Robotics laboratories and small builders of research arms want a robot to use objects made for people: tools, jars, switches and small parts. Two-jaw grippers cannot turn or regrip such things. These users need a dexterous right hand with five digits, bought complete from a catalogue and fitted to an existing arm.

The thumb's pad must be able to meet the pad of each finger. The hand must feel contact at every fingertip. If the arm's stop button cuts the supply, it must not drop what it holds. People work close by, so the moving gap at the root of the thumb must be covered. A laboratory must be able to replace one failed drive without rewiring the others. The hand works indoors, in dry and fairly clean air.

| Target or limit | Value |
|---|---|
| Yearly volume | 300 |
| Joints and axes | 15 joints, 17 axes, each driven on its own |
| Payload on the finger pads | 3 kg, also held without power |
| Length, arm's face to longest fingertip | 280 mm at most |
| Palm without the thumb, width x thickness | 100 x 50 mm at most |
| Width of each finger, without the thumb | 19 mm at most |
| Mass | under 1 kg |
| Fingers from straight to fist | 2 s at most |
| Sideways spread of the index finger, hand open | 20 degrees at least |
| Touch range at each tip | 0.5 to 15 N |
| Supply and data | 24 V, 5 A, CAN FD, through an M12 hybrid connector to IEC 63171-7 |
| Arm's end | hollow stub, 28 mm outside, 10 mm long, with a 3 mm dowel 9.5 mm off its axis |

## Design

**What 3 kg means at a joint**

Fifteen joints bend. The other two axes swing the thumb across the palm and spread the index finger.

Shared by five pads, 3 kg is 5.9 N each. Lying on four straight fingers it is about 7.5 N each. The pad's centre is 51.3 mm from the middle joint and, on the long fingers, 92.8 mm from the knuckle.

- Five pads: 5.9 N x 51.3 mm = 0.30 N m at the middle joint, and 0.55 N m at the knuckle. The thumb's middle joint, 56.3 mm from its pad, sees 0.33 N m.
- Four fingers: 0.38 and 0.70 N m.
- Wrist: 30 N x 221 mm = 6.6 N m.

**Where seventeen drives can go**

| Option | Size at the brief's limits | Result |
|---|---|---|
| Motors behind the wrist, pulling tendons | Drives 81 mm long, the middle finger and the wrist joint leave 78 mm for the palm | Fits, but the outer joints' tendons cross the knuckles, stretch and must be kept taut |
| Gear motor across each joint | 25 mm body in a 19 mm finger | No room |
| Gear motor and screw in every phalanx | The case reaches 62 mm from its pin; a middle phalanx is 35 mm long | Palm and metacarpal only |
| Ball screws | They run back under load, so every axis needs a brake | Lose to plain screws |
| Gear-motor screws in palm and metacarpal, direct stepper screws in the digits | 75.5 to 84 mm and 28.5 mm between pins | Chosen |

Seven long cylinders work the knuckles, the index spread, and the thumb's swing and base hinge. Ten short steppers work the middle and end joints.

**A stepper inside a 16.8 mm finger**

The motor case is 14 mm across in a 14.2 mm bay, which leaves walls of 1.3 mm. The motor turns an M1.4 x 0.2 screw without gearing. At 3.3 mN m and a friction of 0.07 it pulls 3.3 / (0.635 x tan 7.5°) = 39.5 N, and 77 N for a second at 6.4 mN m. The lever is 4.6 mm straight and 3.9 mm at 90 degrees, so the joint has 0.18 N m rated and 0.35 N m at the peak, or 0.30 N m when fully bent.

That only just equals the fingers' five-pad load; the thumb's middle joint, which bends 80 degrees, has 0.35 N m for its 0.33. The knuckles therefore lift, while the steppers stand locked. The lead angle is 2.9 degrees against a friction angle of 4.6.

With 7.5 N on the pad of a straight finger the stepper holds 84 N. An angular-contact bearing takes this pull, and the screw's 1.15 mm core sees 81 MPa. A push goes through a pip on the screw's head into a thrust screw.

**Knuckles, and a pair for the index finger**

A 25 mN m gear motor on M3 x 0.5 gives 25 / (1.34 x tan 10°) = 106 N, and 170 N at its current limit. On a 4.3 mm lever that is 0.46 and 0.73 N m. The limit covers 0.55 N m, and the locked screw holds the rest.

One cylinder for bending and one for spreading would leave the index knuckle 0.49 N m, about what the other fingers have, though it does most of the pinching. I couple two side by side: together they bend the finger with 0.97 N m, and against each other they swing it. Ball links and swivels let them follow. The swing runs from 4 degrees inward to 26 outward.

**Turning and covering the thumb**

The thumb hangs on a gimbal that turns on a 4 mm axle, from 60 degrees outward to 40 across the palm. Its cylinder is 84 mm long with the rod out, too long for the 67 mm between its crank and the palm's far side, so it runs slantwise to a post that arches over the little finger's cylinder. Its 28:1 motor gives 186 N, or 297 N at the limit. At the shortest lever, 3.8 mm, that is 0.71 and 1.13 N m, against 5.9 N x 150 mm = 0.89 N m with the thumb open and straight.

At the thumb's base, 5.9 N x 134 mm = 0.79 N m meets 106 N x 7.8 mm = 0.83 N m, or 1.3 N m at the current limit.

A 1 mm silicone boot covers the root. Its lip lies in a groove of the metacarpal, and its hem is clamped under the shells. Four folds give an estimated 28 of the 34 mm that the opening thumb needs; the skin stretches for the rest.

**One frame to the wrist**

A 2 mm plate with two ribs, 3 mm wide and 8.5 mm high, carries brackets, posts and cylinders to a 7 mm wrist wall. Four M3 screws join it to the adapter. With the upper pair taking all the moment over 13.4 mm, each sees 6.6 N m / 13.4 mm / 2 = 246 N. The shells carry no finger loads.

**Materials and processes at 300 hands a year**

| Pieces | Material | Process and what it asks |
|---|---|---|
| Phalanges, metacarpal, frame, gimbal, posts, brackets | Aluminium 7075-T6 | Milled; inside corners rounded, pin holes reamed in jigs |
| Palm and back shells, wrist adapter | Aluminium 6061-T6 | Milled, the adapter turned first; shell walls 1.5 mm |
| Motor cases, caps, barrels | Stainless 304 | Turned; shared axes in one chucking where possible |
| Rods, lead screws; index yoke | Stainless 303 | Turned; yoke milled |
| Stepper screws, thumb axle | Stainless 420 | Turned, hardened, ground |
| Rotor sleeves | Stainless 430 | Turned; magnetic |
| Nuts | Phosphor bronze | Turned |
| Eight finger covers | PC-ABS | Injection moulded; draft on the flanks |
| Pads, thumb sleeve, boot | Silicone | Moulded |

Motors, bearings, wrapped bushes, ball links, dowel pins, touch sensors and the M12 connector are bought.

**Wires through open hinges**

Each stepper's eight leads run unbroken under the motors and behind the hinge pins to their own plug. The end joint's plug also takes the two touch wires. Slit grommets grip the leads in 4 mm holes. Each cylinder has six wires and its own plug. The board lies between frame and back shell.

At rated torque the hand draws 10 x 0.067 + 7 x 0.15 + 0.08 = 1.8 A. With every motor at its limit it draws 4.5 A. For the steppers, both sums count only heat: at 90 degrees a second, peak torque and the longest lever, 6.1 mm at 45 degrees, their shafts take another 10 x 6.4 mN m x 301 rad/s / 24 V = 0.8 A.

**Assembly and repair**

1. Build the actuators and set their play.
2. Pin each finger together from the tip, then to its bracket and cylinder.
3. Screw these modules and the thumb base to the frame; add board and wrist.
4. Pin on the thumb and plug it in while the hand is open.
5. Fit the palm shell with the boot, then the back shell.
6. Bond the covers and the palm pad.

Both shells come off with the thumb in place. Changing a stepper means pressing out pins and, except in the metacarpal, cutting a bonded cover or sleeve free.

**Check against the brief**

| Target | Verdict |
|---|---|
| 300 a year | Not shown: the moulds are not costed, and must be for 300 hands a year before release |
| 15 joints, 17 axes | Met: ten steppers, seven cylinders; the index finger's pair moves its two axes independently |
| 3 kg, also without power | To be tested: the screws lock by calculation; lifting needs peak current |
| Length 280 mm | Met: 248.5 mm with the spigot |
| Palm 100 x 50 mm | Met: 88 x 44 mm |
| Finger 19 mm | Met: 16.8 mm |
| Under 1 kg | Estimated 900 g; to be tested on the scale |
| Fist in 2 s | To be tested: 1.7 s needs about 11,000 rpm at the index motors |
| Spread 20 degrees | Met: 26 with the finger straight; limited to 15 at full bend |
| Touch 0.5 to 15 N | To be tested through the pad: the sensor covers 0.2 to 20 N |
| 24 V, 5 A, CAN FD, M12 | Connector met; current missed: 4.5 + 0.8 = 5.3 A with every motor moving at its limit, so the controller must cap the sum |
| Arm's stub | Nominal sizes match: 28 mm bore, 10 mm deep, dowel hole, four M5 set screws; the bore still needs a clearance, and a sum must show that the screws hold 30 N x 230 mm = 6.9 N m |
| Thumb meets each finger | To be tested: the model has poses for the index and little finger; the middle and ring finger's must be worked out |
| Thumb root covered | Met; the boot's folding life is to be tested |
| One drive replaceable | Met, as a bench job that may cost a cover; at an end joint the touch wires move to the new plug |
| Indoors, dry | Met; the finger joints are open to dust |

The weakest assumption is the stepper screw's friction. At 0.1 its peak falls to about 0.28 N m straight and 0.23 N m fully bent, below the 0.30 N m asked. I must measure it before the design is released; above 0.07, the motor's torque or the crank has to grow. Play adds up to an estimated 1.4 to 1.6 mm at a straight fingertip, so the controller approaches each position from the open side. Eight different covers mean eight moulds.

design.py (build123d, millimetres) builds the pieces and their assembly, and ends with product, the parts list, where each made piece names the folder of its shop programs. Its other words: bodies: what moves as one, the first standing still; joins: how the copies of a body hold; joints: a tree, each at 0 in the pose drawn; stops: copies that meet at the end of a range; loops: pins that close a linkage; couples: gears, screws, belts and cables; order: each copy with the way it comes from, and how far; show: about six seconds of the product at work; stands: false if it is held, hung or bolted down; mounted: what a wall, door or bench holds; slings: cloth or cord fast to two bodies; part_of: the larger machine; carries: the load of its use; yearly: how many are made in a year; spec: the ratings, loads, sizes and flows of such a product; drives: what moves each axis; tools: tool points with their payload; harnesses: wires and cables with their ends, holds and runs, cut to length. Part 1 of 3:

FILE: design.py
"""Dexterous right hand: five digits, 15 joints, 17 axes, each worked by its own screw actuator."""
import math
from bisect import bisect
from collections import defaultdict, namedtuple
from functools import cache
from itertools import accumulate

from build123d import *


# Hand frame: x from the wrist to the fingertips, y toward the little finger, z out of the palm.
# Link frames: origin on the link's root hinge, x toward the tip, z toward the gripping side.
# Actuator frames: origin on the rear pin, x along the rod.

Ball = namedtuple("Ball", "d stand neck thread reach flats eye width shank")  # a ball joint's stud and link
Tip = namedtuple("Tip", "length width back rim slope stations")  # an end phalanx with its pad

# ---- Hinges
PIN_D, PIN_RUN = 2, 2.015  # the reamed hole that grips a pin, and the reamed eye that runs on it
PIN_OVER, FINGER_PIN_L = 0.005, 16.6  # ISO 8734 pins, m6, of hardened stainless steel
SWING_PIN_HOLE, WRIST_PIN_HOLE = 3.99, 2.99  # reamed under size for the two thick pins
DOWEL_D, DOWEL_L, DOWEL_SLIP = 1.5, 4, 1.52  # ISO 8734 pins that locate brackets and posts, and their holes in the frame
BUSH_D, BUSH_L = 3.5, 3  # ISO 3547 wrapped bush
SWING_BUSH, SWIVEL_BUSH = (4, 5.5, 4), (3, 4.5, 6)  # ISO 3547: bore, outside and length
LUG_R, CHEEK_R, BOSS_R, EYE_R, EAR_R = 3, 3.2, 2.1, 2.2, 2
SIDE_PLAY, END_PLAY = 0.1, 0.025  # on each side: of a hinge, and of the faces that take an actuator's thrust
LEAD_IN = 0.3
HARDNESS = 52  # HRC of the rotor screws and the thumb's axle
BOND_GAP, PRESS, BEARING_PRESS, BEARING_SLIP = 0.02, 0.03, 0.002, 0.005  # on the diameter: a bonded seat, a pressed bush, a js5 journal, an H6 seat
POCKET_R = 1.6
CRANK = (3.5, 5)  # the drive pin stands this far ahead of and above a finger hinge
KNUCKLE_CRANK, INDEX_CRANK = (4.5, 4.5), (4.8, 4.8)

# ---- Fingers
FINGER_W, FINGER_BACK, FINGER_PALM, FINGER_R = 16.8, -7.5, 11.3, 5.5
FINGER_PITCH, INDEX_Y, KNUCKLE_Z = 19, -24, -6
KNUCKLE_X = {"index": 127.5, "middle": 128, "ring": 122.5, "little": 117}
FINGER_Y = {name: INDEX_Y + k * FINGER_PITCH for k, name in enumerate(KNUCKLE_X)}
LONG_L, SHORT_L, MIDDLE_L, TIP_L = 41.5, 36.5, 35, 30
SLOT_W = 5.4  # between the two lugs of a phalanx
LUGS_W = SLOT_W + 2 * BUSH_L
BULKHEAD_X, BULKHEAD_T, HEEL_X, CHEEK_ROOM = 6, 1.1, 1.8, 7.7
RIM_HIGH, RIM_LOW = 5.6, 1
BAY_W, BAY_FLOOR = 14.2, -3.2  # the bay's walls centre the motor on its pin
DUCT_W, DUCT_FLOOR = 10, -6.2  # wire way under the motor
WIRE_HOLE_D, WIRE_Z = 4, -3.8
GROMMETS = {"Tip grommet": (1, 2), "Middle grommet": (2.1, 2), "Thumb grommet": (2.1, 5.5), "Root grommet": (2.8, 3), "Index grommet": (2.8, 5.5)}  # bore and length, for 2, 10 and 18 wires
GROMMET_D, GROMMET_SLIT = 4.2, 0.1
PIVOT_Z = 2  # a stepper's rear pin above the hinge line
KNUCKLE_GAP, KNUCKLE_SHOULDER, KNUCKLE_BULKHEAD_X, INDEX_BULKHEAD_X = 7, 5.5, 7.2, 3.5
COVER_T, RAIL_TOP, CROWN_R, COVER_GROOVE = 1.2, 7, 21, 0.3
COVER_SPAN = {MIDDLE_L: (7.1, 16.5, 16, 1), SHORT_L: (8.6, 15, 6, COVER_T), LONG_L: (9.5, 14.5, 6, COVER_T)}  # by phalanx: where its cover begins, where the crown is highest, the heel's lean in degrees, the roof's thickness
COVERS = {"Index proximal cover": (SHORT_L, 15, 2), "Middle proximal cover": (LONG_L, 14.5, 0), "Ring proximal cover": (LONG_L, 16.5, 1), "Little proximal cover": (SHORT_L, 16, 2),
          "Index medial cover": (MIDDLE_L, 16.5, 2), "Middle medial cover": (MIDDLE_L, 10.2, 0), "Ring medial cover": (MIDDLE_L, 12, 0), "Little medial cover": (MIDDLE_L, 14, 0)}  # phalanx, end of the band, grooves
GROOVE_W, GROOVE_DEPTH = 0.55, 0.6
TIP_GROOVE_PITCH, TIP_GROOVES = 1.3, 5
SENSOR_D, SENSOR_T, SENSOR_X, SENSOR_TAIL_X, TAIL_R = 7.5, 0.3, 16.3, 11.5, 2.5
SEAT_W, SEAT_END, PAD_SEAM_Z, POCKET_DRAFT = 9, 20.4, 2, 5
BRACKET_FOOT, BRACKET_T = (-20.5, -8.5), 2
BRACKET_SCREWS = [(x, y) for x in (-11, -15) for y in (-5, 5)]  # their ends stand as studs on the bracket's foot
BRACKET_DOWELS = [(-18.6, y) for y in (-5, 5)]
SWING_BACK, SWING_RANGE = 5.8, (-4, 26)  # the index swings this far behind its knuckle
JAW_W, JAW_R, JAW_DEPTH, JAW_TOP = 7.6, 3.3, 4.1, 0.1
INDEX_FOOT = (-24.5, -13)
INDEX_SCREWS = [(x, y) for x in (-15.2, -19.2) for y in (-5.5, 5.5)]
INDEX_DOWELS = [(-22.6, y) for y in (-5.5, 5.5)]
YOKE_W, YOKE_R, YOKE_Z, BALL_Y = 5.6, 3.9, (-5.2, -1.2), 6.4
YOKE_STOP_X, YOKE_STOP_W, INDEX_HEEL_Z = -2.8, 9.4, -5  # the straight index finger stands with two heels on the yoke's shoulders

# ---- Stepper actuator
STEPPER_L = 28.5  # pin to pin, finger straight
CAN_D, CAN_X, CAN_BORE = 14, (3, 15), 13
NOSE_D, NOSE_END, NOSE_BORE, NOSE_RING = 9, 16.7, 5, (6.5, 0.3)
DIMPLE_X, DIMPLE_D, DIMPLE_DEPTH = 15.75, 0.7, 0.6  # clocks the can while its rim is rolled
STEPPER_CAP_X, EAR_Y = 2, (2.7, 4.2)
CAP_SEAT_D, RIM_ROLL = 13.3, 0.4  # the cap lies on a step in the can, whose rim is rolled over it
ROTOR_BEARING, FRONT_BEARING = (5, 8, 2), (5, 11, 3)  # an MR85 floats behind; in front an angular-contact 718/5 takes the pull of the grip
BEARING_RELIEF, BEARING_FLOAT = 0.2, 0.1
ROTOR_X, ROTOR_D, ROTOR_BORE, WEB_X = (4.7, 11.5), 5.8, 3.7, (3.7, 4.9)  # between the bearings; the web holds the screw
SCREW_HEAD_X, SCREW_HEAD_D, PIP_D = 3.2, 3, 1.2  # a pip on the screw's head runs on the thrust screw
THRUST_SCREW, CAP_BOSS_X = (2, 2), 1.2  # ISO 4026 M2x2, in the boss between the cap's ears
STATOR_X, STATOR_BORE, MAGNET_D, HUB_D = 3.6, 8.3, 8, 9
SCREW_D, SCREW_PITCH, SCREW_X, SHANK_D = 1.4, 0.2, (6, 18), 1.8
PLUNGER_D, PLUNGER_X, PLUNGER_NECK, PLUNGER_CONE = 3.5, (13.6, 24.8), 2.4, 0.6
ROD_NUT_D, ROD_NUT_PITCH, ROD_NUT_L = 2.5, 0.35, 3 * SCREW_D
SCREW_WAY_D, SCREW_WAY_END = 1.5, 26.7  # the screw of a bent finger reaches into the neck of its rod
LEAD_Z = -5.5  # where the leads leave

# ---- Cylinder actuator
CYLINDER_L, BALL_CYLINDER_L = 81, 84  # pin to pin, rod out
THUMB_CYLINDER_L = 75.5  # the rod in the thumb has a stub eye
TUBE_D, TUBE_BORE, ROD_D = 12, 10, 8
CAP_X, GEARHEAD_X, BARREL_X = (3.2, 9.5), 25.5, (34.5, 62)
LIP_GROOVE, LIP_GROOVE_D = (60.4, 60.9), 11.6  # sets off the ring at the barrel's mouth
TANG_W, FORK_GAP, FORK_X, TANG_R = 6, 3.4, 3.5, 2.3
ENCODER_X = 4.6
PUSH_BEARING, THRUST_BEARING, COLLAR_X = (3, 8, 3.5), (4, 10, 4), (38, 38.6)  # thrust ball bearings: an F3-8M behind the collar takes the push, an F4-10M before it the pull
SHIM = (4, 8, 0.2)  # under the F3-8M, in the gearhead's face
SHIM_X = COLLAR_X[0] - PUSH_BEARING[2] - SHIM[2]
LEAD_D, LEAD_PITCH, LEAD_X = 3, 0.5, (42.7, 60)
DOG_W, DOG_X = 1.1, (35.5, 37)  # slot that the gearhead's tang drives
NUT_D, NUT_PITCH, NUT_X, NUT_L = 5, 0.8, (54.5, 59.5), 2.4  # two in each rod
NOSE_BUSH_L, GUIDE_X, GUIDE_D, GUIDE_L, KEYWAY_FLOOR = 4, 56.7, 2.02, 2.5, 3.3
ROD_X, ROD_SEAM_X, BLADE_W = (54.5, 74), 71.5, 2.6
ROD_TAIL = 1.5  # the index finger's inner rod runs further out as the finger spreads, so it reaches this much further into its barrel
LINK_L = 10
BALL_THREADS = {2: (0.4, 1.5), 3: (0.5, 2.3)}  # M2 and M3: the pitch, and the relief on a rod's stud
INDEX_BALL, THUMB_BALL = Ball(4, 2.9, 1.8, 2, 3, 3, 5.4, 2, 3.2), Ball(5, 3.8, 2.5, 3, 4.5, 4, 7, 2, 4)
SWIVEL_SEAT = (3.3, 9.3)

# ---- Palm
SHELL_T, PARTING_Z, PALM_END = 1.5, 2, 96
PALM_ROWS = [(0, -28, 28, -22, 22, 2.6, 1), (7, -29, 29.5, -21.8, 21.8, 2.8, 1), (14, -30.5, 32, -21.5, 21.4, (3, 3.2), 1), (23, -33, 36.5, -21, 20.8, (3.3, 3.9), 1),
             (35, -36.5, 41.5, -20.6, 20.3, (3.7, 4.5), 1), (47, -39, 44.5, -20.5, 20.2, (4, 5), 1), (60, -40.5, 46, -20.5, 20.2, (4, 5), 1), (76, -41.5, 46.5, -20.5, 20.2, (4.4, 5), 1),
             (96, -41.5, 46.2, -20, 20, (4.4, 5), 0.5), (113, -41, 45, -18.8, 18, (4, 5), -2), (130, -40.5, 43.5, -17.4, 15, (4, 5), -4.5), (141, -40, 42.5, -16.8, 12, (4, 5), -5.5)]
KNUCKLE_EDGE = [(125, -43), (138, -29, 8), (137, -5, 60), (132.5, 24, 60), (128, 47)]
THUMB_OPENING = (6.5, 47, -2.5)  # rear, front and inner edge; it is open to the flank, so that the shell comes off with the thumb in place
HEM_W, HEM_BEAD, HEM_SQUEEZE = 2, (2, 1), 0.2  # the boot's hem is clamped under the shells; width and height of the bead behind the clamped band
HEM_CORNER = (6, -19)  # the hem is cut back round the shell's screw
LEDGE_Z = -2.5  # the frame's ledge presses the hem against the back shell
CLAMP_Z, CLAMP_EAR_T, CLAMP_BOSS_D, CLAMP_SCREWS = 12.5, 1.5, 4, [(3.2, 1.5), (33, 4.2), (52, -25)]
CLAMP_RELIEFS, RELIEF_SLANT = [(-24, 16.4), (-33.5, 14.6)], 49  # the y at which each begins, and its z: room for the opposition cylinder's barrel and rod
PAD_RECESS, PAD_PROUD = 0.5, 0.7
PAD_OUTER, PAD_INNER, PAD_END_R = ((63.6, -27.8), 67.9), ((41, -27.5), 36.8), 12.2  # centre and radius of the pad's two long edges
PAD_TOP_Y, PAD_PITCH = -36.5, 1.47
RINGS_AT, RINGS_L, RINGS_R, RINGS = (92.4, -10.2), 28.3, 4.1, 11
FLANGE_T, SPIGOT_D, SPIGOT_L, SET_SCREW_X = 4, 39, 10, -9.3
SET_SCREW_SINK = 6
SPIGOT_BORE, PILOT_D, WRIST_R, WRIST_BOSS, SINK_D = 28, 14, 9.5, 10.5, 6.8
SOCKET_D, SOCKET_PITCH = 12, 1
WRIST_SCREWS = [(WRIST_R * math.cos(math.radians(a)), WRIST_R * math.sin(math.radians(a))) for a in range(45, 360, 90)]
WRIST_PIN, ARM_PIN, WRIST_PIN_SLIP = (WRIST_R, 0), (-WRIST_R, 0), 3.02  # 3 mm dowels clock the flange to the frame, and the arm's stub to the flange
PLATE_Z, RIB_TOP, WALL_T, WALL_TOP = (-12.5, -10.5), -2, 7, 4
RIB_W, CROSS_RIB_X, LOW_RIB_TOP, KEEL_Z = 3, 42, -8.5, -15.6
RIBS = [(4.5, 109.5), (23.5, 104.5)]  # y and front end
LOW_RIBS = [(-24, 102.5), (-11.5, 107)]  # beside the index finger's cylinders
SILL_X, SILL_TOP = (84, 101), -9.4  # between the two ribs, under the ring finger's cylinder
PLUG_BAY = (9.5, 37.5, -13.4, 19)
ANCHOR_Z = -4.5  # rear pins of the finger cylinders
CLEVIS_SCREWS, CLEVIS_DOWELS = (0, -5.2), [(0, -3.5), (0, 3.5)]
SHELL_SCREWS, SHELL_SCREW_Z = [(3.2, 24.3), (3.2, -24.3)], 10
TIE_SCREW = (91.5, 4.5)
BACK_SCREWS, BACK_SCREW_Z = [(3.6, -16.5), (3.6, 16.5), (101.5, 4.5), (101.5, -13.2)], -15
BOARD_Z, BOARD_T = -17, 1.2
BOARD_EDGE = [(1, -9), (1, 9), (8, 12), (9, 19), (32, 28), (50, 34), (76, 35), (86, 35), (86, -30), (76, -30), (50, -29), (32, -24), (9, -17), (8, -12)]
BOARD_SCREWS = [(4.2, 0), (41, 23.5), (41, -17), (75, 23.5), (75, -12)]
PLUG_ROW, PLUG_PITCH = (84, -25.4), 7.9
DIGIT_PLUGS = {name: [(f"J{2 + k + 12 * n}", PLUG_ROW[0], PLUG_ROW[1] + (2 * k + n) * PLUG_PITCH) for n in (0, 1)] for k, name in enumerate(KNUCKLE_X)}  # middle joint, end joint
DIGIT_PLUGS["thumb"] = [("J6", 22.2, 4.2), ("J18", 22.2, -7.1)]
CYLINDER_PLUGS = {"index outer": ("J7", 34, -8.5), "index inner": ("J8", 28.2, 2.5), "middle": ("J9", 34, 2.5), "thumb base": ("J10", 28.2, -8.5),
                  "ring": ("J11", 34, 13.5), "little": ("J12", 28.2, 13.5), "opposition": ("J13", 22.2, 14.4)}
SUPPLY_PLUG = ("J1", 15, 1.5)
SOCKET_PINS = {"+24V": 3, "GND": 4, "CANH": 1, "CANL": 2}  # M12 hybrid to IEC 63171-7: the data pair, then the two power contacts
SUPPLY_NETS = list(SOCKET_PINS)

# ---- Thumb
THUMB_AXIS = (-23, 15.5)  # y and z of the opposition axis
THUMB_LEAN, THUMB_RISE, THUMB_MIDDLE_BEND, THUMB_END_BEND = 26.5, 32.5, 28, 18
BASE_HINGE, BASE_ANCHOR, BASE_RANGE = (16, 18.5), (21.5, 9.7), (-52, 8)  # x and z on the gimbal
GIMBAL_W, GIMBAL_GAP, POST_X = 16.6, 12.6, (11.1, 28.7)
HUB_R, HUB_X, SADDLE_END = 4, (28.9, 40), 35.8  # the gimbal's hub; its cheeks pass over the post at the same height
SADDLE_TOP = HUB_R - 0.05  # just under the cheeks, so that the window between them breaks through
AXLE_L, AXLE_HEAD = 23, (7, 1)  # under the head; the head's diameter and height
GIMBAL_LEADS = [(12 + 1.4 * k, 6, 11.5 - 2.05 * k) for k in range(3)]  # where the thumb's three leads cross the back of the inner cheek
HORN_W, HORN_STEP = 10.6, 3.3  # the gimbal's cheeks narrow this far under the hinge
OPPOSE_LEAN = (60, -40)  # from outward to across the palm
OPPOSE_MID, OPPOSE_CRANK, OPPOSE_BALL_X, STUD_SLANT = sum(OPPOSE_LEAN) / 2, 8.5, 37.5, 32
OPPOSE_ANCHOR = (90.8, 32.8, 11)
POST_SCREWS, POST_DOWELS = [(16.5, -20), (23.3, -20)], [(12.9, -20), (26.9, -20)]
RAIL_Y, RAIL_SCREWS, LEG_SCREW = (39.5, 43), (79.3, 93.6), (93.6, 23.5)
ANCHOR_DOWELS, BRIDGE_Z = [(82.3, sum(RAIL_Y) / 2), (89.5, LEG_SCREW[1])], (5.4, 8.3)
ANCHOR_WALL_X, ARCH_R, LEG_TOP, TOE_TOP = 83.5, 6.5, 6.5, 3.5  # the opposition cylinder swings over the leg and its toe
META_BASE, META_EYE, META_EARS = (-77.3, -4.2), (-13.3, 17.5), (18, 13.6)  # from the thumb's middle hinge; the width of the eye's ears, and the z at which they begin
META_W, THUMB_ROOM = 21, 6.9
NECK_X, NECK_TILT, NECK_Z, NECK_W = -8, 4, (-11.3, 24), 28  # the end of the boot: its face leans back toward the gripping side
BEAD_W, BEAD_SEAT = 1.5, (23.2, -9.2)  # the lip of the boot's neck, and the width and back of its groove
THUMB_L, THUMB_TIP_L, THUMB_TIP_W, THUMB_PAD_Z, THUMB_PAD_RIM = 40, 31.5, 19, 13.5, 0.4  # the pad stands out beyond the metal all round
NAIL_X, NAIL_W, NAIL_DEPTH = (11.5, 22.5), 1, 0.5  # groove along each edge of the nail
TAB_W, NOTCH_W, NOTCH_END, NOTCH_Z = 2.6, 4.5, 8.6, -6.8  # the tab between two notches on the back of the thumb's tip
ROLL_X, ROLL_R, ROLL_DEPTH = 2.8, 1.7, 0.5  # the groove that sets off the roll on the back of each thumb joint
SPOT_D, THUMB_PINS = 3, (20, 18)  # the ends of the thumb's hinge pins lie in spot faces
SLEEVE_X, SLEEVE_T = (10, 32.5), 0.8
HEAD_ROWS = [(-14, -12.5, 12.5, -10, 13.5, 2.7, 2), (-5, -12.2, 12.2, -9.8, 13, 2.7, 2), (7, -11.2, 11.2, -8.8, 12, 2.7, 2)]
THUMB_ROWS = [(-4, -11.2, 11.2, -9.5, 12.2, 2.8, 2), (10, -11.2, 11.2, -9.5, 12.2, 2.8, 2), (32, -9.9, 9.9, -8.6, 12.2, 2.8, 2), (47, -9.7, 9.7, -8.3, 12.2, 2.8, 2)]
BOOT_T, BOOT_NECK_R, BOOT_SHORE_A = 1, 1.4, 10
PLEAT_W, PLEATS = 2.4, [(-42 + 5.5 * k, 20.8 + 0.9 * k) for k in range(4)]  # x and floor of the folds in the wall that faces the palm
# The boot's sections fan out round the thumb's base. Each has, on the gimbal: x and z of its back, y of its two flanks, x and z of its front,
# the fullness of its back and front, and the share of its height at which it is widest.
BOOT_ROWS = [(0, -10.5, -13, 23, 48.5, -10.5, 2.4, 2.5, 0.5), (1, -2, -20, 24.5, 50.5, -5, 2.5, 2.5, 0.5), (2, 5, -23.5, 26, 53, 0, 2.5, 2.6, 0.5), (4, 12, -24, 25.5, 54.5, 4, 2.5, 2.5, 0.5),  # collar
             (6.5, 15.5, -23, 24, 55, 6.5, 2.4, 2.5, 0.5),  # crease
             (6.5, 18.5, -22.5, 24, 55.5, 8.5, 2.4, 2.5, 0.5), (10, 25.5, -21, 22.5, 56.5, 9.5, 2.2, 2.4, 0.5), (17.5, 35, -19, 20.5, 57.5, 10.5, 2.1, 2.3, 0.5),
             (25.5, 41, -18, 19, 58.5, 11.5, 2.1, 2.3, 0.5),  # bulb
             (31, 40, -16, 18.5, 60.5, 12.5, 2.1, 2.2, 0.5), (37.5, 43, -15.5, 18.5, 64.5, 13.5, 2.2, 2.2, 0.48), (50.5, 51, -14.5, 17.5, 74.5, 19.5, 2.2, 2.4, 0.45),
             (65, 59, -14.5, 15, 84, 25.5, 2.3, 2.5, 0.42)]  # neck


# ======== Sketch and loft helpers
def outline(*points):
    """A face through (x, y) or (x, y, corner radius)."""
    spots, edges, ends = [Vector(*p[:2]) for p in points], [], []
    for k, p in enumerate(points):
        at = spots[k]
        a, b = (spots[k - 1] - at).normalized(), (spots[(k + 1) % len(spots)] - at).normalized()
        if len(p) == 2:
            ends.append((at, None, at))
            continue
        half = math.acos(a.dot(b)) / 2
        ends.append((at + a * (p[2] / math.tan(half)), at + (a + b).normalized() * (p[2] / math.sin(half) - p[2]), at + b * (p[2] / math.tan(half))))
    for k, (first, middle, last) in enumerate(ends):
        if (first - ends[k - 1][2]).length > 1e-6:
            edges.append(Edge.make_line(ends[k - 1][2], first))
        if middle is not None:
            edges.append(Edge.make_three_point_arc(first, middle, last))
    face = Face(Wire(edges))
    return face if face.normal_at().Z > 0 else -face


def oblong(x0, x1, y0, y1, r=0):
    return outline(*[(x, y, r)[:3 if r else 2] for x, y in ((x0, y0), (x1, y0), (x1, y1), (x0, y1))])


def swung(spot, angle, about=(0, 0)):
    """Where spot lies from about, once it is turned by angle."""
    return tuple(Vector(spot).rotate(Axis.Z, angle) + Vector(about))[:2]


def disc(x, y, d):
    return Face(Wire.make_circle(d / 2, Plane((x, y, 0))))


def along_x(face, x0, x1, mode=Mode.ADD):
    """Extrudes a (y, z) sketch."""
    return extrude(face.moved(Plane.YZ.offset(x0).location), x1 - x0, dir=(1, 0, 0), mode=mode)


def along_y(face, y0, y1, mode=Mode.ADD):
    """Extrudes an (x, z) sketch."""
    return extrude(face.moved(Plane.XZ.offset(-y0).location), y1 - y0, dir=(0, 1, 0), mode=mode)


def along_z(face, z0, z1, mode=Mode.ADD):
    """Extrudes an (x, y) sketch."""
    return extrude(face.moved(Pos(0, 0, z0)), z1 - z0, dir=(0, 0, 1), mode=mode)


def turned(*points, mode=Mode.ADD):
    """Revolves a profile of (x, diameter) about x."""
    return revolve(outline(*[(x, d / 2) for x, d in points]), Axis.X, mode=mode)


def cross_holes(d, *spots):
    for x, z in spots:
        along_y(disc(x, z, d), -20, 20, Mode.SUBTRACT)


def upright_holes(d, spots, z0, z1):
    for x, y in spots:
        along_z(disc(x, y, d), z0, z1, Mode.SUBTRACT)


def both_sides(face, width):
    """Cuts an (x, z) sketch from each side, and leaves width standing."""
    along_y(face, width / 2, 20, Mode.SUBTRACT)
    along_y(face, -20, -width / 2, Mode.SUBTRACT)


def section(x, y0, y1, z0, z1, n_above, n_below, mid):
    """The outline across x: y0 to y1 wide at height mid, z0 to z1 high. n: 2 an ellipse, 6 nearly square."""
    y, half, edges, count = (y0 + y1) / 2, (y1 - y0) / 2, [], 24 if y1 - y0 > 50 else 12
    for high, power in ((z1 - mid, n_above), (z0 - mid, n_below)):
        turns = [k * math.pi / 400 for k in range(401)]
        rise = [abs(math.sin(t)) ** (2 / power) if 0 < k < 400 else 0 for k, t in enumerate(turns)]
        fine = [(x, y + half * math.copysign(abs(math.cos(t)) ** (2 / power), math.cos(t)), mid + high * r) for t, r in zip(turns, rise)]
        run = [0, *accumulate(math.dist(a, b) for a, b in zip(fine, fine[1:]))]
        spots = [(bisect(run, s := run[-1] * k / count) - 1, s) for k in range(1, count)]
        points = [Vector(fine[0]), *(Vector(fine[i]) + (Vector(fine[i + 1]) - Vector(fine[i])) * ((s - run[i]) / (run[i + 1] - run[i])) for i, s in spots), Vector(fine[-1])]
        ways = [Vector(0, 0, math.copysign(run[-1] / count, way * high)) for way in (1, -1)]
        edges.append(Edge.make_spline(points, ways, parameters=list(range(count + 1)), scale=False))
    return Wire(edges)


def eased(rows):
    """Twice as many rows, with the corners between them cut off."""
    cut = [[u + share * (v - u) for u, v in zip(a, b)] for a, b in zip(rows, rows[1:]) for share in (0.25, 0.75)]
    return [rows[0], *cut[1:-1], rows[-1]]


def even(rows, count=20):
    """Rows at even steps, on curves that pass through the given ones and never overshoot them."""
    steps = [math.hypot(b[0] - a[0], max(abs(v - u) for u, v in zip(a[1:5], b[1:5]))) for a, b in zip(rows, rows[1:])]
    rates = [[(v - u) / h for u, v in zip(a, b)] for a, b, h in zip(rows, rows[1:], steps)]
    slopes = [rates[0], *([2 * p * q / (p + q) if p * q > 0 else 0 for p, q in zip(a, b)] for a, b in zip(rates, rates[1:])), rates[-1]]
    out = []
    for i in range(count):
        s, k = i * sum(steps) / (count - 1), 0
        while k < len(steps) - 1 and s > steps[k]:
            s, k = s - steps[k], k + 1
        t, h = s / steps[k], steps[k]
        out.append([(1 + 2 * t) * (1 - t) ** 2 * a + t * (1 - t) ** 2 * h * p + t * t * (3 - 2 * t) * b + t * t * (t - 1) * h * q for a, b, p, q in zip(rows[k], rows[k + 1], slopes[k], slopes[k + 1])])
    return out


def body(rows, wall=0.0, ends=(0, 0)):
    """A smooth solid along x through rows (x, y0, y1, z0, z1, n, mid). With wall: the room inside it, whose ends move in by ends."""
    rows = [(*r[:5], *(r[5] if isinstance(r[5], tuple) else (r[5], r[5])), r[6]) for r in rows]
    if wall:
        near = [(rows[max(k - 1, 0)], rows[min(k + 1, len(rows) - 1)]) for k in range(len(rows))]
        rows = [(r[0], *(r[i] + wall * math.hypot(1, (b[i] - a[i]) / (b[0] - a[0])) * (1 if i % 2 else -1) for i in range(1, 5)), *r[5:]) for r, (a, b) in zip(rows, near)]
    rows = [(rows[0][0] + ends[0], *rows[0][1:]), *rows[1:-1], (rows[-1][0] - ends[1], *rows[-1][1:])]
    return Solid.make_loft([section(*r) for r in even(rows)])


# ======== Features that the links share
def pivot_x(hinge_x):
    """Where the rear pin of the stepper that works the hinge at hinge_x lies."""
    return hinge_x + CRANK[0] - math.sqrt(STEPPER_L ** 2 - (CRANK[1] - PIVOT_Z) ** 2)


def anchor_x(finger):
    """Where the rear pin of a finger's cylinder lies on the frame."""
    crank, length = (INDEX_CRANK, BALL_CYLINDER_L) if finger == "index" else (KNUCKLE_CRANK, CYLINDER_L)
    return KNUCKLE_X[finger] + crank[0] - math.sqrt(length ** 2 - (KNUCKLE_Z + crank[1] - ANCHOR_Z) ** 2)


def root_profile(crank, closed=False):
    """Side view of a link's root, from the top of the drive pin's boss round the hinge to the back. The thumb's joints are closed at the back."""
    back = [(HEEL_X, -CHEEK_R, POCKET_R), (HEEL_X, -14)] if closed else [(1.5, -CHEEK_R, 2), (12.3, -14)]
    return [(crank[0] - 0.7, crank[1] + BOSS_R, BOSS_R), (-CHEEK_R, 1.8, CHEEK_R - 0.1), (-CHEEK_R, -CHEEK_R, CHEEK_R - 0.1), *back]


def lug_profile(x):
    """Side view of the lugs at x, with the prongs behind them on which the next link stops when straight."""
    stop = x + BULKHEAD_X - 0.05
    return [(x - 4, -14), (stop, -7.4, 1.5), (stop, -3.6, 1), (x + LUG_R, -3.6, POCKET_R), (x + LUG_R, LUG_R, LUG_R - 0.05), (x - 1.24, LUG_R, LUG_R - 0.05), (x - 3.24, RIM_LOW, POCKET_R)]


def cut_fork(gap, bulkhead, wall_end, crank):
    """The window between a root's cheeks, its two pin holes and the wire hole through its bulkhead."""
    along_z(oblong(-10, bulkhead, -gap / 2, gap / 2, POCKET_R), -20, 20, Mode.SUBTRACT)
    cross_holes(PIN_D, (0, 0), crank)
    along_x(disc(0, WIRE_Z, WIRE_HOLE_D), 0, wall_end + 0.5, Mode.SUBTRACT)


def cut_lugs(x, closed=False):
    """Room for the next link's cheeks and for the screw, and the seats of the bushes."""
    under = [(x + 12, -14), (x + HEEL_X - 0.3, -14), (x + HEEL_X - 0.3, -3.5, 1.3)] if closed else [(x + 12, -3.5)]
    wall = x - (THUMB_ROOM if closed else CHEEK_ROOM)
    both_sides(outline(*under, (x - 1.95, -3.5, 3.5), (wall, 3.2, POCKET_R), (wall, 20), (x + 12, 20)), LUGS_W)
    flank = [(x + LUG_R, 20)] if closed else [(x - 4.5, 20), (x - 4.5, FINGER_W / 2), (x + 0.8, LUGS_W / 2, POCKET_R)]
    for side in (1, -1):
        taper = [*flank, (x + LUG_R, LUGS_W / 2), (x + BULKHEAD_X + 0.3, 3.9), (x + 12, 3.9), (x + 12, 20)]
        along_z(outline(*[(p[0], side * p[1], *p[2:]) for p in taper]), -20, 20, Mode.SUBTRACT)
    along_z(oblong(x - 10, x + 12, -SLOT_W / 2, SLOT_W / 2), DUCT_FLOOR, 25, Mode.SUBTRACT)
    if not closed:
        along_z(oblong(x + 0.5, x + 12, -SLOT_W / 2, SLOT_W / 2, POCKET_R), -20, 0, Mode.SUBTRACT)
    cross_holes(BUSH_D, (x, 0))


def cut_bay(start, x, r=POCKET_R):
    """The stepper's bay behind the hinge at x, the wire duct under it and the holes of its rear pin."""
    along_z(oblong(start, x - max(9.8 - r, 7.7), -BAY_W / 2, BAY_W / 2, r), BAY_FLOOR, 25, Mode.SUBTRACT)
    along_z(oblong(start, x - 8.5 + r, -DUCT_W / 2, DUCT_W / 2, r), DUCT_FLOOR, 25, Mode.SUBTRACT)
    cross_holes(PIN_D, (pivot_x(x), PIVOT_Z))


def phalanx_blank(length, crank, root=None):
    """A finger phalanx with its lugs and bay, before its root is forked."""
    start, step = COVER_SPAN[length][0], round(pivot_x(length)) + 3
    top = [(step + 4, RIM_LOW), (step, RIM_HIGH), (start, RIM_HIGH), (start, crank[1] + BOSS_R)]
    along_x(oblong(-FINGER_W / 2, FINGER_W / 2, FINGER_BACK, 20, FINGER_R), -5, length + 8)
    along_y(outline(*(root or root_profile(crank)), *lug_profile(length), *top), -20, 20, Mode.INTERSECT)
    cut_lugs(length)
    cut_bay(start, length)


# ======== Fingers
def make_middle_phalanx():
    with BuildPart() as part:
        phalanx_blank(MIDDLE_L, CRANK)
        cut_fork(LUGS_W + 2 * SIDE_PLAY, BULKHEAD_X, COVER_SPAN[MIDDLE_L][0], CRANK)
    return part.part


def proximal_phalanx(length):
    with BuildPart() as part:
        phalanx_blank(length, KNUCKLE_CRANK)
        both_sides(oblong(-10, KNUCKLE_SHOULDER, -20, 20), FINGER_W - 2 * (BUSH_L + SIDE_PLAY))
        both_sides(oblong(-10, KNUCKLE_BULKHEAD_X, 0.5, 20, 3), FINGER_W - 2 * (BUSH_L + SIDE_PLAY))
        cut_fork(KNUCKLE_GAP, KNUCKLE_BULKHEAD_X, COVER_SPAN[length][0], KNUCKLE_CRANK)
    return part.part


def make_proximal_phalanx():
    return proximal_phalanx(LONG_L)


def make_little_phalanx():
    return proximal_phalanx(SHORT_L)


def make_index_phalanx():
    """Its cheeks run down into two heels, on which the straight finger stops."""
    (boss, *_, back), heel = root_profile(INDEX_CRANK), YOKE_STOP_X + 0.02
    with BuildPart() as part:
        phalanx_blank(SHORT_L, INDEX_CRANK, [boss, (heel, 1.4, 2.7), (heel, INDEX_HEEL_Z, 0.4), (3.3, INDEX_HEEL_Z, 2), back])
        both_sides(oblong(-10, KNUCKLE_SHOULDER, -20, 20), 10)
        both_sides(outline((-10, 20), (-10, 2.6), (0.8, 2.6), (4.2, -0.8, POCKET_R), (7.8, -0.8, POCKET_R), (7.8, 20)), 2 * (BALL_Y - INDEX_BALL.stand))  # tongue for the two ball studs
        along_y(oblong(-10, 2.6, 2.6, 20, POCKET_R), -20, 20, Mode.SUBTRACT)  # room for the ball links to swing
        cut_fork(YOKE_W + 2 * END_PLAY, INDEX_BULKHEAD_X, COVER_SPAN[SHORT_L][0], INDEX_CRANK)
    return part.part


def cover_skin(length, wall=0.0, roof=0.0):
    """An arch over the motor, crowned toward its heel so that the joint can close."""
    half, top, r, x = FINGER_W / 2 - wall, FINGER_PALM - roof, FINGER_R - wall, COVER_SPAN[length][1]
    arch = outline((-half - 0.1, -6), (half + 0.1, -6), (half - 0.15, top, r), (-half + 0.15, top, r))
    with BuildPart() as skin:
        along_x(arch, x, length)
        revolve(arch.moved(Plane.YZ.offset(x).location), Axis((x, 0, FINGER_PALM - CROWN_R), (0, -1, 0)), 70)
    return skin.part


def cover_seam(length):
    """The line along which a cover sits on its phalanx."""
    step = round(pivot_x(length)) + 3
    return [(COVER_SPAN[length][0], RIM_HIGH), (step, RIM_HIGH), (step + 4, RIM_LOW), (length - 7.5, RIM_LOW)]


def cover_side(length, band_end, wall=0.0):
    """Side view of a cover: its band and the rail beside the window. With wall: of the room under them."""
    (start, _, lean, _), seam = COVER_SPAN[length], cover_seam(length)
    heel = (start + wall, RIM_HIGH)
    return outline(heel, *seam[1:], (length - 9, RAIL_TOP, 1.5), (band_end + 0.5, RAIL_TOP, 1), (band_end, 12), swung((0, 6.5), -lean, heel))


def cover_room(length, band_end):
    roof = COVER_SPAN[length][3]
    with BuildPart() as room:
        add(cover_skin(length, COVER_T, roof))
        along_y(cover_side(length, band_end, roof), -20, 20, Mode.INTERSECT)
    return room.part


def make_cover(name):
    length, band_end, count = COVERS[name]
    skin = cover_skin(length)
    with BuildPart() as part:
        add(skin)
        along_y(cover_side(length, band_end), -20, 20, Mode.INTERSECT)
        for k in range(1, count + 1):
            loops = [oblong(band_end + 0.3 - h, 40 + h, -2.9 - h, 2.9 + h, 0.6 + h) for h in (k * TIP_GROOVE_PITCH + GROOVE_W / 2, k * TIP_GROOVE_PITCH - GROOVE_W / 2)]
            groove = along_z(Face(loops[0].outer_wire(), [loops[1].outer_wire()]), RAIL_TOP, 15, Mode.PRIVATE)
            add(groove - skin.moved(Pos(0, 0, -COVER_GROOVE)), mode=Mode.SUBTRACT)
        add(cover_room(length, band_end), mode=Mode.SUBTRACT)
    return part.part


# A tip's stations: x, share of the width, rise of the back, top, fullness, and the height at which it is widest.
FINGERTIP = Tip(TIP_L, FINGER_W, FINGER_BACK, 0, 4.2, (
    (-4, 1, 0, 10.5, 3.2, 0.8), (10, 1, 0, 10.5, 3.2, 0.8), (17, 1, 0, 10.2, 3, 0.3), (21.5, 0.93, 0.1, 8.2, 2.8, -0.8),
    (25.5, 0.73, 0.3, 4.4, 2.5, -2.6), (28.5, 0.44, 0.8, -0.6, 2.2, -4.1), (TIP_L, 0.1, 2, -4.1, 2, -4.8)))
THUMB_TIP = Tip(THUMB_TIP_L, THUMB_TIP_W, -8.3, THUMB_PAD_RIM, 5.3, (
    (-4, 1, 0, THUMB_PAD_Z, (3.4, 3), 1.5), (8, 1, 0.1, THUMB_PAD_Z, (3.4, 2.7), 1.5), (20, 1, 0.5, THUMB_PAD_Z, (3.4, 2.3), 1.3), (25, 0.94, 1, 12.5, (3.1, 2.2), 0.3),
    (28.5, 0.74, 2, 9.7, (2.7, 2.1), -0.6), (30.5, 0.46, 3.6, 5.6, (2.3, 2), -1.1), (31.3, 0.21, 5.3, 1.8, 2, -1.2), (THUMB_TIP_L, 0.07, 6.5, -0.3, 2, -1.2)))


@cache
def tip_skin(shape, proud=0.0):
    half, stretch = shape.width / 2 + proud, 1 + proud / shape.length
    return body([(x * stretch, -f * half, f * half, shape.back + rise, top, n, mid) for x, f, rise, top, n, mid in shape.stations])


def pad_seam(length):
    return [(BULKHEAD_X + BULKHEAD_T, PAD_SEAM_Z), (length - 12, PAD_SEAM_Z, 15), (length + 2, -1.6)]


def sensor_seat():
    return oblong(BULKHEAD_X - 3, SEAT_END, -SEAT_W / 2, SEAT_W / 2, 3)


def tip(shape, closed=False):
    length, width = shape.length, shape.width
    with BuildPart() as part:
        add(tip_skin(shape))
        along_y(outline(*root_profile(CRANK, closed), (length + 2, -14), *pad_seam(length)[::-1], (BULKHEAD_X + BULKHEAD_T, CRANK[1] + BOSS_R)), -20, 20, Mode.INTERSECT)
        along_z(sensor_seat(), 0, RIM_HIGH)
        along_z(oblong(BULKHEAD_X + BULKHEAD_T, SENSOR_TAIL_X, -3.2, 3.2, POCKET_R), DUCT_FLOOR, 20, Mode.SUBTRACT)  # well for the sensor's tail
        cut_fork(LUGS_W + 2 * SIDE_PLAY, BULKHEAD_X, BULKHEAD_X + BULKHEAD_T, CRANK)
        if closed:
            both_sides(oblong(*NAIL_X, 0, NAIL_W, 0.49 * NAIL_W), width - 2 * NAIL_DEPTH)
            both_sides(disc(0, 0, SPOT_D), THUMB_PINS[1])
            for side in (1, -1):
                along_z(oblong(0, NOTCH_END, *sorted((side * TAB_W / 2, side * (TAB_W / 2 + NOTCH_W))), POCKET_R), -20, NOTCH_Z, Mode.SUBTRACT)
    return part.part


def tip_pad_top(shape):
    """The skin of a tip with the pad's grooves in it."""
    skin, centre = tip_skin(shape, shape.rim), shape.length / 2 + 2.3
    with BuildPart() as grooves:
        along_z(oblong(centre - 1.2, centre + 1.2, -GROOVE_W / 2, GROOVE_W / 2, 0.24), 3, 15)
        for k in range(1, TIP_GROOVES + 1):
            loops = [outline((centre - h - 0.9, -h, 0.5 * h), (centre + h + 0.9, -h, 0.9 * h), (centre + h + 0.9, h, 0.9 * h), (centre - h - 0.9, h, 0.5 * h))
                     for h in (k * TIP_GROOVE_PITCH + GROOVE_W / 2, k * TIP_GROOVE_PITCH - GROOVE_W / 2)]
            along_z(Face(loops[0].outer_wire(), [loops[1].outer_wire()]), 0, 15)
        add(skin.moved(Pos(0, 0, -GROOVE_DEPTH)), mode=Mode.SUBTRACT)
    return skin - grooves.part


def pad_side(shape):
    """Side view of a tip pad: its heel slopes so that the joint can close."""
    heel = BULKHEAD_X + BULKHEAD_T
    return outline(*pad_seam(shape.length), (shape.length + 2, 14), (heel + shape.slope, 14), (heel, 7, 3))


def sensor_pocket(mode=Mode.SUBTRACT):
    return extrude(-sensor_seat().moved(Pos(0, 0, RIM_HIGH + SENSOR_T)), RIM_HIGH + SENSOR_T, taper=-POCKET_DRAFT, mode=mode)


def tip_pad(shape):
    with BuildPart() as part:
        add(tip_pad_top(shape))
        along_y(pad_side(shape), -20, 20, Mode.INTERSECT)
        sensor_pocket()
    return part.part


def make_fingertip():
    return tip(FINGERTIP)


def make_tip_pad():
    return tip_pad(FINGERTIP)


def make_knuckle_bracket():
    """The straight finger stops on the toes of its two lugs."""
    floor, toe = PLATE_Z[1] - KNUCKLE_Z, KNUCKLE_SHOULDER - 0.05
    with BuildPart() as part:
        along_y(outline((BRACKET_FOOT[0], floor), (toe, floor), (toe, floor + BRACKET_T), (LUG_R, floor + BRACKET_T, 2.1), (LUG_R, LUG_R, LUG_R - 0.05), (-1.24, LUG_R, LUG_R - 0.05),
                        (-6.7, floor + BRACKET_T, 2), (BRACKET_FOOT[0], floor + BRACKET_T)), -FINGER_W / 2, FINGER_W / 2)
        along_z(outline((BRACKET_FOOT[0], -7.8, 1), (-9, -7.8, 3), (-6, -9), (10, -9), (10, 9), (-6, 9), (-9, 7.8, 3), (BRACKET_FOOT[0], 7.8, 1)), -10, 10, Mode.INTERSECT)
        along_z(oblong(BRACKET_FOOT[1], 10, BUSH_L - FINGER_W / 2, FINGER_W / 2 - BUSH_L, POCKET_R), -10, 10, Mode.SUBTRACT)
        cross_holes(BUSH_D, (0, 0))
        upright_holes(1.6, BRACKET_SCREWS, -10, 10)
        upright_holes(DOWEL_D, BRACKET_DOWELS, -10, 10)
    return part.part


def make_index_bracket():
    floor = PLATE_Z[1] - KNUCKLE_Z
    jaw = [(-15.5, -JAW_W / 2), (-SWING_BACK - 2, -JAW_W / 2, 3), (JAW_R - SWING_BACK, -JAW_R + 0.1, JAW_R)]
    with BuildPart() as part:
        along_z(oblong(*INDEX_FOOT, -8, 8, 1), floor, floor + BRACKET_T)
        along_z(outline(*jaw, *[(p[0], -p[1], *p[2:]) for p in jaw[::-1]]), PLATE_Z[0] - KNUCKLE_Z, JAW_TOP)
        along_y(oblong(-20, INDEX_FOOT[1] + 0.1, -10, floor), -10, 10, Mode.SUBTRACT)
        along_y(oblong(-SWING_BACK - JAW_DEPTH, 0, YOKE_Z[0] - SIDE_PLAY, YOKE_Z[1] + SIDE_PLAY), -10, 10, Mode.SUBTRACT)
        upright_holes(SWING_PIN_HOLE, [(-SWING_BACK, 0)], -10, 10)
        upright_holes(1.6, INDEX_SCREWS, -10, 10)
        upright_holes(DOWEL_D, INDEX_DOWELS, -10, 10)
    return part.part


def make_index_yoke():
    """Two heels on its hub meet the back of the bracket's jaw at the ends of the swing; its square shoulders are the knuckle's stop"""
    (inward, outward), half, heel = SWING_RANGE, YOKE_W / 2, 0.02 - JAW_DEPTH
    flank = [(11, half), (SWING_BACK + YOKE_STOP_X, half), (SWING_BACK + YOKE_STOP_X, YOKE_STOP_W / 2, 0.3), (-0.8, YOKE_STOP_W / 2, 2)]
    hub = [*flank, (-2.6, YOKE_R, 2), swung((heel, 2.2), inward), swung((heel, 1.2), inward), swung((-YOKE_R - 0.05, 0), inward), swung((-YOKE_R - 0.05, 0), outward),
           swung((heel, -1.2), outward), swung((heel, -2.3), outward), *[(x, -y, *r) for x, y, *r in flank[::-1]]]
    with BuildPart() as part:
        along_y(outline((-12, YOKE_Z[0]), (-2, YOKE_Z[0], 3), (EAR_R, -1, 1.95), (EAR_R, EAR_R, 1.95), (-EAR_R, EAR_R, 1.95), (-EAR_R, YOKE_Z[1]), (-12, YOKE_Z[1])), -5, 5)
        along_z(outline(*hub).moved(Pos(-SWING_BACK, 0)), -10, 10, Mode.INTERSECT)
        upright_holes(SWING_BUSH[1], [(-SWING_BACK, 0)], -10, 10)
        cross_holes(PIN_RUN, (0, 0))
    return part.part


# ======== Thumb
def make_thumb_tip():
    return tip(THUMB_TIP, True)


def make_thumb_pad():
    return tip_pad(THUMB_TIP)


def thumb_side():
    """Side view of the thumb phalanx, sloped at both ends so that its joints can close."""
    return outline(*root_profile(CRANK, True), *lug_profile(THUMB_L), (THUMB_L - THUMB_ROOM, RIM_LOW, POCKET_R), (THUMB_L - THUMB_ROOM, 8.4), (THUMB_L - 11.5, 14),
                   (BULKHEAD_X + 8.4, 14), (BULKHEAD_X + 1.5, CRANK[1] + BOSS_R, POCKET_R))


def cut_roll(x, back):
    along_y(disc(x + ROLL_X, back + ROLL_DEPTH - ROLL_R, 2 * ROLL_R), -20, 20, Mode.SUBTRACT)


def make_thumb_phalanx():
    with BuildPart() as recess:
        along_x(oblong(-20, 20, -20, 20), *SLEEVE_X)
        add(body(THUMB_ROWS, SLEEVE_T), mode=Mode.SUBTRACT)
    with BuildPart() as part:
        add(body(THUMB_ROWS))
        add(recess.part, mode=Mode.SUBTRACT)
        along_y(thumb_side(), -20, 20, Mode.INTERSECT)
        cut_lugs(THUMB_L, True)
        cut_bay(11, THUMB_L, r=2.1)
        cut_fork(LUGS_W + 2 * SIDE_PLAY, BULKHEAD_X, 11, CRANK)
        cut_roll(THUMB_L, THUMB_ROWS[-1][3])
        both_sides(disc(0, 0, SPOT_D), THUMB_PINS[0])
    return part.part


def make_thumb_sleeve():
    with BuildPart() as part:
        add(body(THUMB_ROWS))
        along_x(oblong(-20, 20, -20, 20), *SLEEVE_X, Mode.INTERSECT)
        along_y(thumb_side(), -20, 20, Mode.INTERSECT)
        add(body(THUMB_ROWS, SLEEVE_T), mode=Mode.SUBTRACT)
    return part.part


def neck_spot(z, back=0.0):
    """x and z on the metacarpal of a place that lies back behind the end face of the boot."""
    return swung((-back, z), NECK_TILT, (NECK_X, 0))


def metacarpal_head():
    """The head, grooved on its flanks and back for the lip of the boot."""
    x = neck_spot(BEAD_SEAT[1], BEAD_W / 2)[0]
    with BuildPart() as part:
        add(body(HEAD_ROWS))
        both_sides(outline(neck_spot(-20), neck_spot(20), neck_spot(20, BEAD_W), neck_spot(-20, BEAD_W)), BEAD_SEAT[0])
        along_y(oblong(x - BEAD_W / 2, x + BEAD_W / 2, -20, BEAD_SEAT[1]), -20, 20, Mode.SUBTRACT)
    return part.part

def make_metacarpal():
    """Its origin is the thumb's middle hinge. The heels of its ears stop on the gimbal when the thumb is open."""
    (x, z), (eye_x, eye_z), gap, head = META_BASE, META_EYE, HORN_W / 2 + SIDE_PLAY, metacarpal_head()
    heel = [(*swung((0.02 - HORN_STEP, v), THUMB_RISE - BASE_RANGE[0] - 90, META_BASE), *r) for v, *r in ((-1,), (-3.2, 1))]
    flank = [(x - 5, gap + BUSH_L), (x + 7, gap + BUSH_L, 8), (x + 16, META_W / 2 + 0.5), (5, META_W / 2 + 0.5)]
    with BuildPart() as channel:
        along_x(oblong(-META_W / 2, META_W / 2, -8, 40, 3), x - 5, 0)
        along_y(outline(*heel, (x + 12, -9), (eye_x + TANG_R, -9), (eye_x + TANG_R, eye_z + TANG_R, 2.2), (eye_x - 2, eye_z + TANG_R, 2.2), (-28, 7, 8), (x - 2.7, z + 2.7, 2.9)), -20, 20, Mode.INTERSECT)
        along_z(outline(*flank, *[(u, -v, *r) for u, v, *r in flank[::-1]]), -20, 40, Mode.INTERSECT)
        both_sides(oblong(-40, 0, META_EARS[1], 40), META_EARS[0])
    with BuildPart() as part:
        add(head)
        along_y(outline((-12, -14), *lug_profile(0), (-THUMB_ROOM, RIM_LOW, POCKET_R), (-THUMB_ROOM, 8.4), (-12, 15)), -20, 20, Mode.INTERSECT)
        add(channel.part)
        cut_lugs(0, True)
        cut_roll(0, HEAD_ROWS[-1][3])
        cut_bay(x + 13, 0, 2.6)
        along_z(oblong(x, x + 20, -DUCT_W / 2, DUCT_W / 2), DUCT_FLOOR, 25, Mode.SUBTRACT)
        along_z(oblong(x - 10, x + 8, -gap, gap, 2.6), -20, 25, Mode.SUBTRACT)
        cross_holes(PIN_D, META_EYE)
        cross_holes(BUSH_D, META_BASE)
    return part.part


def crank_frame():
    """The seat of the ball stud on the gimbal's crank, z along the stud."""
    return Rot(-OPPOSE_MID, 0, 0) * Pos(OPPOSE_BALL_X, 0, -OPPOSE_CRANK) * Rot(0, 0, -STUD_SLANT) * Rot(0, 90, 0) * Pos(0, 0, -THUMB_BALL.stand)


def make_gimbal():
    """Its hub turns on the post's axle and carries the crank. Two cheeks reach back over the post to the base cylinder's tang and the thumb's hinge, and leave the boot room to fold behind them."""
    (x0, x1), (hinge_x, hinge_z), (pin_x, pin_z), half = HUB_X, BASE_HINGE, BASE_ANCHOR, GIMBAL_W / 2
    with BuildPart() as crank:
        along_x(outline(swung((-HUB_R, 0), OPPOSE_MID), (-1.2, -OPPOSE_CRANK - 3, 2.5), (7, -OPPOSE_CRANK - 3, 2.5), swung((half, 0), OPPOSE_MID)).rotate(Axis.Z, -OPPOSE_MID), x0, SADDLE_END)
        extrude(oblong(-12, 12, -12, 12).moved(crank_frame()), 10, mode=Mode.SUBTRACT)
    with BuildPart() as part:
        along_y(outline((hinge_x + 2.7, HUB_R, 2), (x0, HUB_R), (x0, 0), (SADDLE_END, 0), (SADDLE_END, pin_z - 0.5, 2), (pin_x + 2.6, pin_z + 1.3, 3), (hinge_x + 1, pin_z + 4, POCKET_R),
                        (hinge_x + 3.2, hinge_z + 2.6, 2.4), (hinge_x - 2.2, hinge_z + 2.6, 2.4), (hinge_x - 3.7, pin_z + 3.7, 2)), -half, half)
        both_sides(oblong(0, 30, hinge_z - HORN_STEP, 30), HORN_W)
        along_z(oblong(pin_x + 2.2, 45, -GIMBAL_GAP / 2, GIMBAL_GAP / 2, POCKET_R), SADDLE_TOP, 30, Mode.SUBTRACT)
        along_y(oblong(0, pin_x + 6, HUB_R, 30), -TANG_W / 2 - SIDE_PLAY, TANG_W / 2 + SIDE_PLAY, Mode.SUBTRACT)
        add(crank.part)
        along_x(disc(0, 0, 2 * HUB_R - 0.2), x0, x1)
        along_x(disc(0, 0, SWING_BUSH[1]), x0, x1, Mode.SUBTRACT)
        cross_holes(PIN_D, BASE_HINGE, BASE_ANCHOR)
        extrude(disc(0, 0, THUMB_BALL.thread).moved(crank_frame()), -10, mode=Mode.SUBTRACT)
    return part.part


def make_thumb_post():
    """The gimbal's cheeks stop on the two slopes of its head."""
    (y, z), (x0, x1), (outward, across), high = THUMB_AXIS, POST_X, OPPOSE_LEAN, HUB_R - 0.02
    inner, outer = swung((5.1, high), across, THUMB_AXIS), swung((-5.1, high), outward, THUMB_AXIS)
    ridge = swung((0, high / math.cos(math.radians(outward - OPPOSE_MID))), OPPOSE_MID, THUMB_AXIS)
    with BuildPart() as part:
        along_x(outline((y - 0.5, PLATE_Z[1]), (inner[0], PLATE_Z[1]), inner, (*ridge, high), outer, (y - 0.5, -2, 5)), x0, x1)
        along_z(oblong(x0, x1, y - 10, inner[0] + 0.1, 2.6), -20, 30, Mode.INTERSECT)
        along_x(disc(y, z, SWING_PIN_HOLE), 0, 45, Mode.SUBTRACT)
        upright_holes(2.5, POST_SCREWS, PLATE_Z[1], -2)
        upright_holes(DOWEL_D, POST_DOWELS, PLATE_Z[1], PLATE_Z[1] + 3.5)
    return part.part


def thumb_axle(stock=0.0):
    """Pressed into the post through the gimbal's hub, until its head leaves the hub its end play. stock: what is left on the shank for grinding."""
    d, (head, high) = SWING_BUSH[0] + PIN_OVER, AXLE_HEAD
    with BuildPart() as part:
        turned((-AXLE_L, 0), (-AXLE_L, d - 0.6), (0.6 + 2 * stock - AXLE_L, d + 2 * stock), (0, d + 2 * stock), (0, head), (high, head), (high, 0))
    return part.part


def make_thumb_axle():
    return thumb_axle()


def oppose_frame():
    """The opposition cylinder's frame in the hand; its fork pin stands upright."""
    ball = (Pos(0, *THUMB_AXIS) * Rot(THUMB_LEAN, 0, 0) * crank_frame() * Pos(0, 0, THUMB_BALL.stand)).position
    way = ball - Vector(OPPOSE_ANCHOR)
    return Plane(OPPOSE_ANCHOR, way, Vector(0, 0, 1).cross(way)).location, way.length


def make_anchor_post():
    """An arch from the frame's rail over the little finger's cylinder to the next rib, on three screws, with a dowel in each foot. The swivel goes in over its crown."""
    swivel, (leg_x, leg_y), r = Plane(oppose_frame()[0]).z_dir, LEG_SCREW, SWIVEL_BUSH[1] / 2 + 0.8
    lug = Plane(OPPOSE_ANCHOR, Vector(0, 0, 1).cross(-swivel), -swivel).offset(SWIVEL_SEAT[0]).location
    (soffit, top), y = BRIDGE_Z, FINGER_Y["little"]
    with BuildPart() as part:
        along_y(outline((77, RIB_TOP), (PALM_END, RIB_TOP), (PALM_END, top), (ANCHOR_WALL_X, top), (ANCHOR_WALL_X, 1), (77, 1)), *RAIL_Y)
        extrude(outline((-r, -4.5), (r, -4.5), (r, r + 0.3, r - 0.05), (-r, r + 0.3, r - 0.05)).moved(lug), SWIVEL_BUSH[2])
        along_z(outline((ANCHOR_WALL_X, RAIL_Y[0]), (ANCHOR_WALL_X, 35.7), (leg_x, 35.7, 2.6), (leg_x, leg_y - 2.4), (PALM_END, leg_y - 2.4), (PALM_END, RAIL_Y[0])), RIB_TOP, top)
        along_z(oblong(leg_x - 2.4, PALM_END, leg_y - 2.4, leg_y + 2.4), RIB_TOP, LEG_TOP)
        along_z(oblong(ANCHOR_DOWELS[1][0] - 2, leg_x, leg_y - 2.4, leg_y + 2.4), RIB_TOP, TOE_TOP)
        along_x(oblong(y - ARCH_R, y + ARCH_R, -20, soffit, ARCH_R - 0.1), ANCHOR_WALL_X, PALM_END, Mode.SUBTRACT)
        extrude(oblong(-12, 12, -3.4, 10).moved(lug * Pos(0, 0, SWIVEL_BUSH[2])), 10, mode=Mode.SUBTRACT)
        extrude(disc(0, 0, SWIVEL_BUSH[1]).moved(lug), 10, mode=Mode.SUBTRACT)
        upright_holes(2.2, [(x, sum(RAIL_Y) / 2) for x in RAIL_SCREWS], RIB_TOP, top)
        upright_holes(DOWEL_D, ANCHOR_DOWELS, RIB_TOP, RIB_TOP + 3.5)
        upright_holes(2, [LEG_SCREW], RIB_TOP, LEG_TOP - 2)
    return part.part


GIMBAL_AT = Pos(0, *THUMB_AXIS) * Rot(THUMB_LEAN, 0, 0)
META_AT = GIMBAL_AT * Pos(BASE_HINGE[0], 0, BASE_HINGE[1]) * Rot(180, 0, 0) * Rot(0, THUMB_RISE, 0) * Pos(-META_BASE[0], 0, -META_BASE[1])


def boot_section(row, before, after, wall):
    """One section of the boot, drawn in so that its wall keeps its thickness where it slopes."""
    (back, front), (back0, front0), (back1, front1) = ((Vector(r[0], 0, r[1]), Vector(r[4], 0, r[5])) for r in (row, before, after))
    across, stride = (front - back).normalized(), (back1 + front1 - back0 - front0).length / 2
    z0, z1 = (wall / run.normalized().cross(across).length for run in (back1 - back0, front1 - front0))
    y0, y1 = (row[k] + side * wall * math.hypot(1, (after[k] - before[k]) / stride) for k, side in ((2, 1), (3, -1)))
    high = (front - back).length
    return section(0, y0, y1, z0, high - z1, row[7], row[6], high * row[8]).moved(GIMBAL_AT * Plane(back, Vector(0, 1, 0).cross(across), across).location)


@cache
def boot_body(wall):
    """Collar, bulb and neck in one skin; with wall, the room in it."""
    back, front = ((GIMBAL_AT.inverse() * META_AT * Pos(x, 0, z)).position for x, z in (neck_spot(z, BEAD_W if wall else 0) for z in NECK_Z))
    rows = even(eased(eased([*BOOT_ROWS, (back.X, back.Z, -NECK_W / 2, NECK_W / 2, front.X, front.Z, 2.4, 2.6, 0.42)])), 48)
    with BuildPart() as part:
        add(Solid.make_loft([boot_section(*near, wall) for near in zip(rows, [rows[0], *rows], [*rows[1:], rows[-1]])]))
        if not wall:
            fillet(part.faces().sort_by(Axis.X)[-1].edges(), BOOT_NECK_R)
        for x, floor in PLEATS:
            half = PLEAT_W / 2 + wall
            extrude(oblong(x - half, x + half, floor - wall, 40, half - 0.1).moved(META_AT * Plane.XZ.location), 40, both=True, mode=Mode.SUBTRACT)
    return part.part


def thumb_opening(grow=0.0):
    rear, front, inner = THUMB_OPENING
    face = outline((rear, -50), (rear, inner, 7), (front - 9, inner, 14), (front, inner - 11.5, 12), (front - 5, -50))
    return Face(face.outer_wire().offset_2d(grow)) if grow else face


@cache
def boot_outside():
    """The boot's skin, with the web that fills the rest of the shell's opening."""
    with BuildPart() as web:
        along_z(thumb_opening(HEM_W + HEM_BEAD[0] + 0.7), LEDGE_Z - HEM_BEAD[0] - 1, 30)
        add(palm_skin(0.3), mode=Mode.INTERSECT)
    return boot_body(0) + web.part
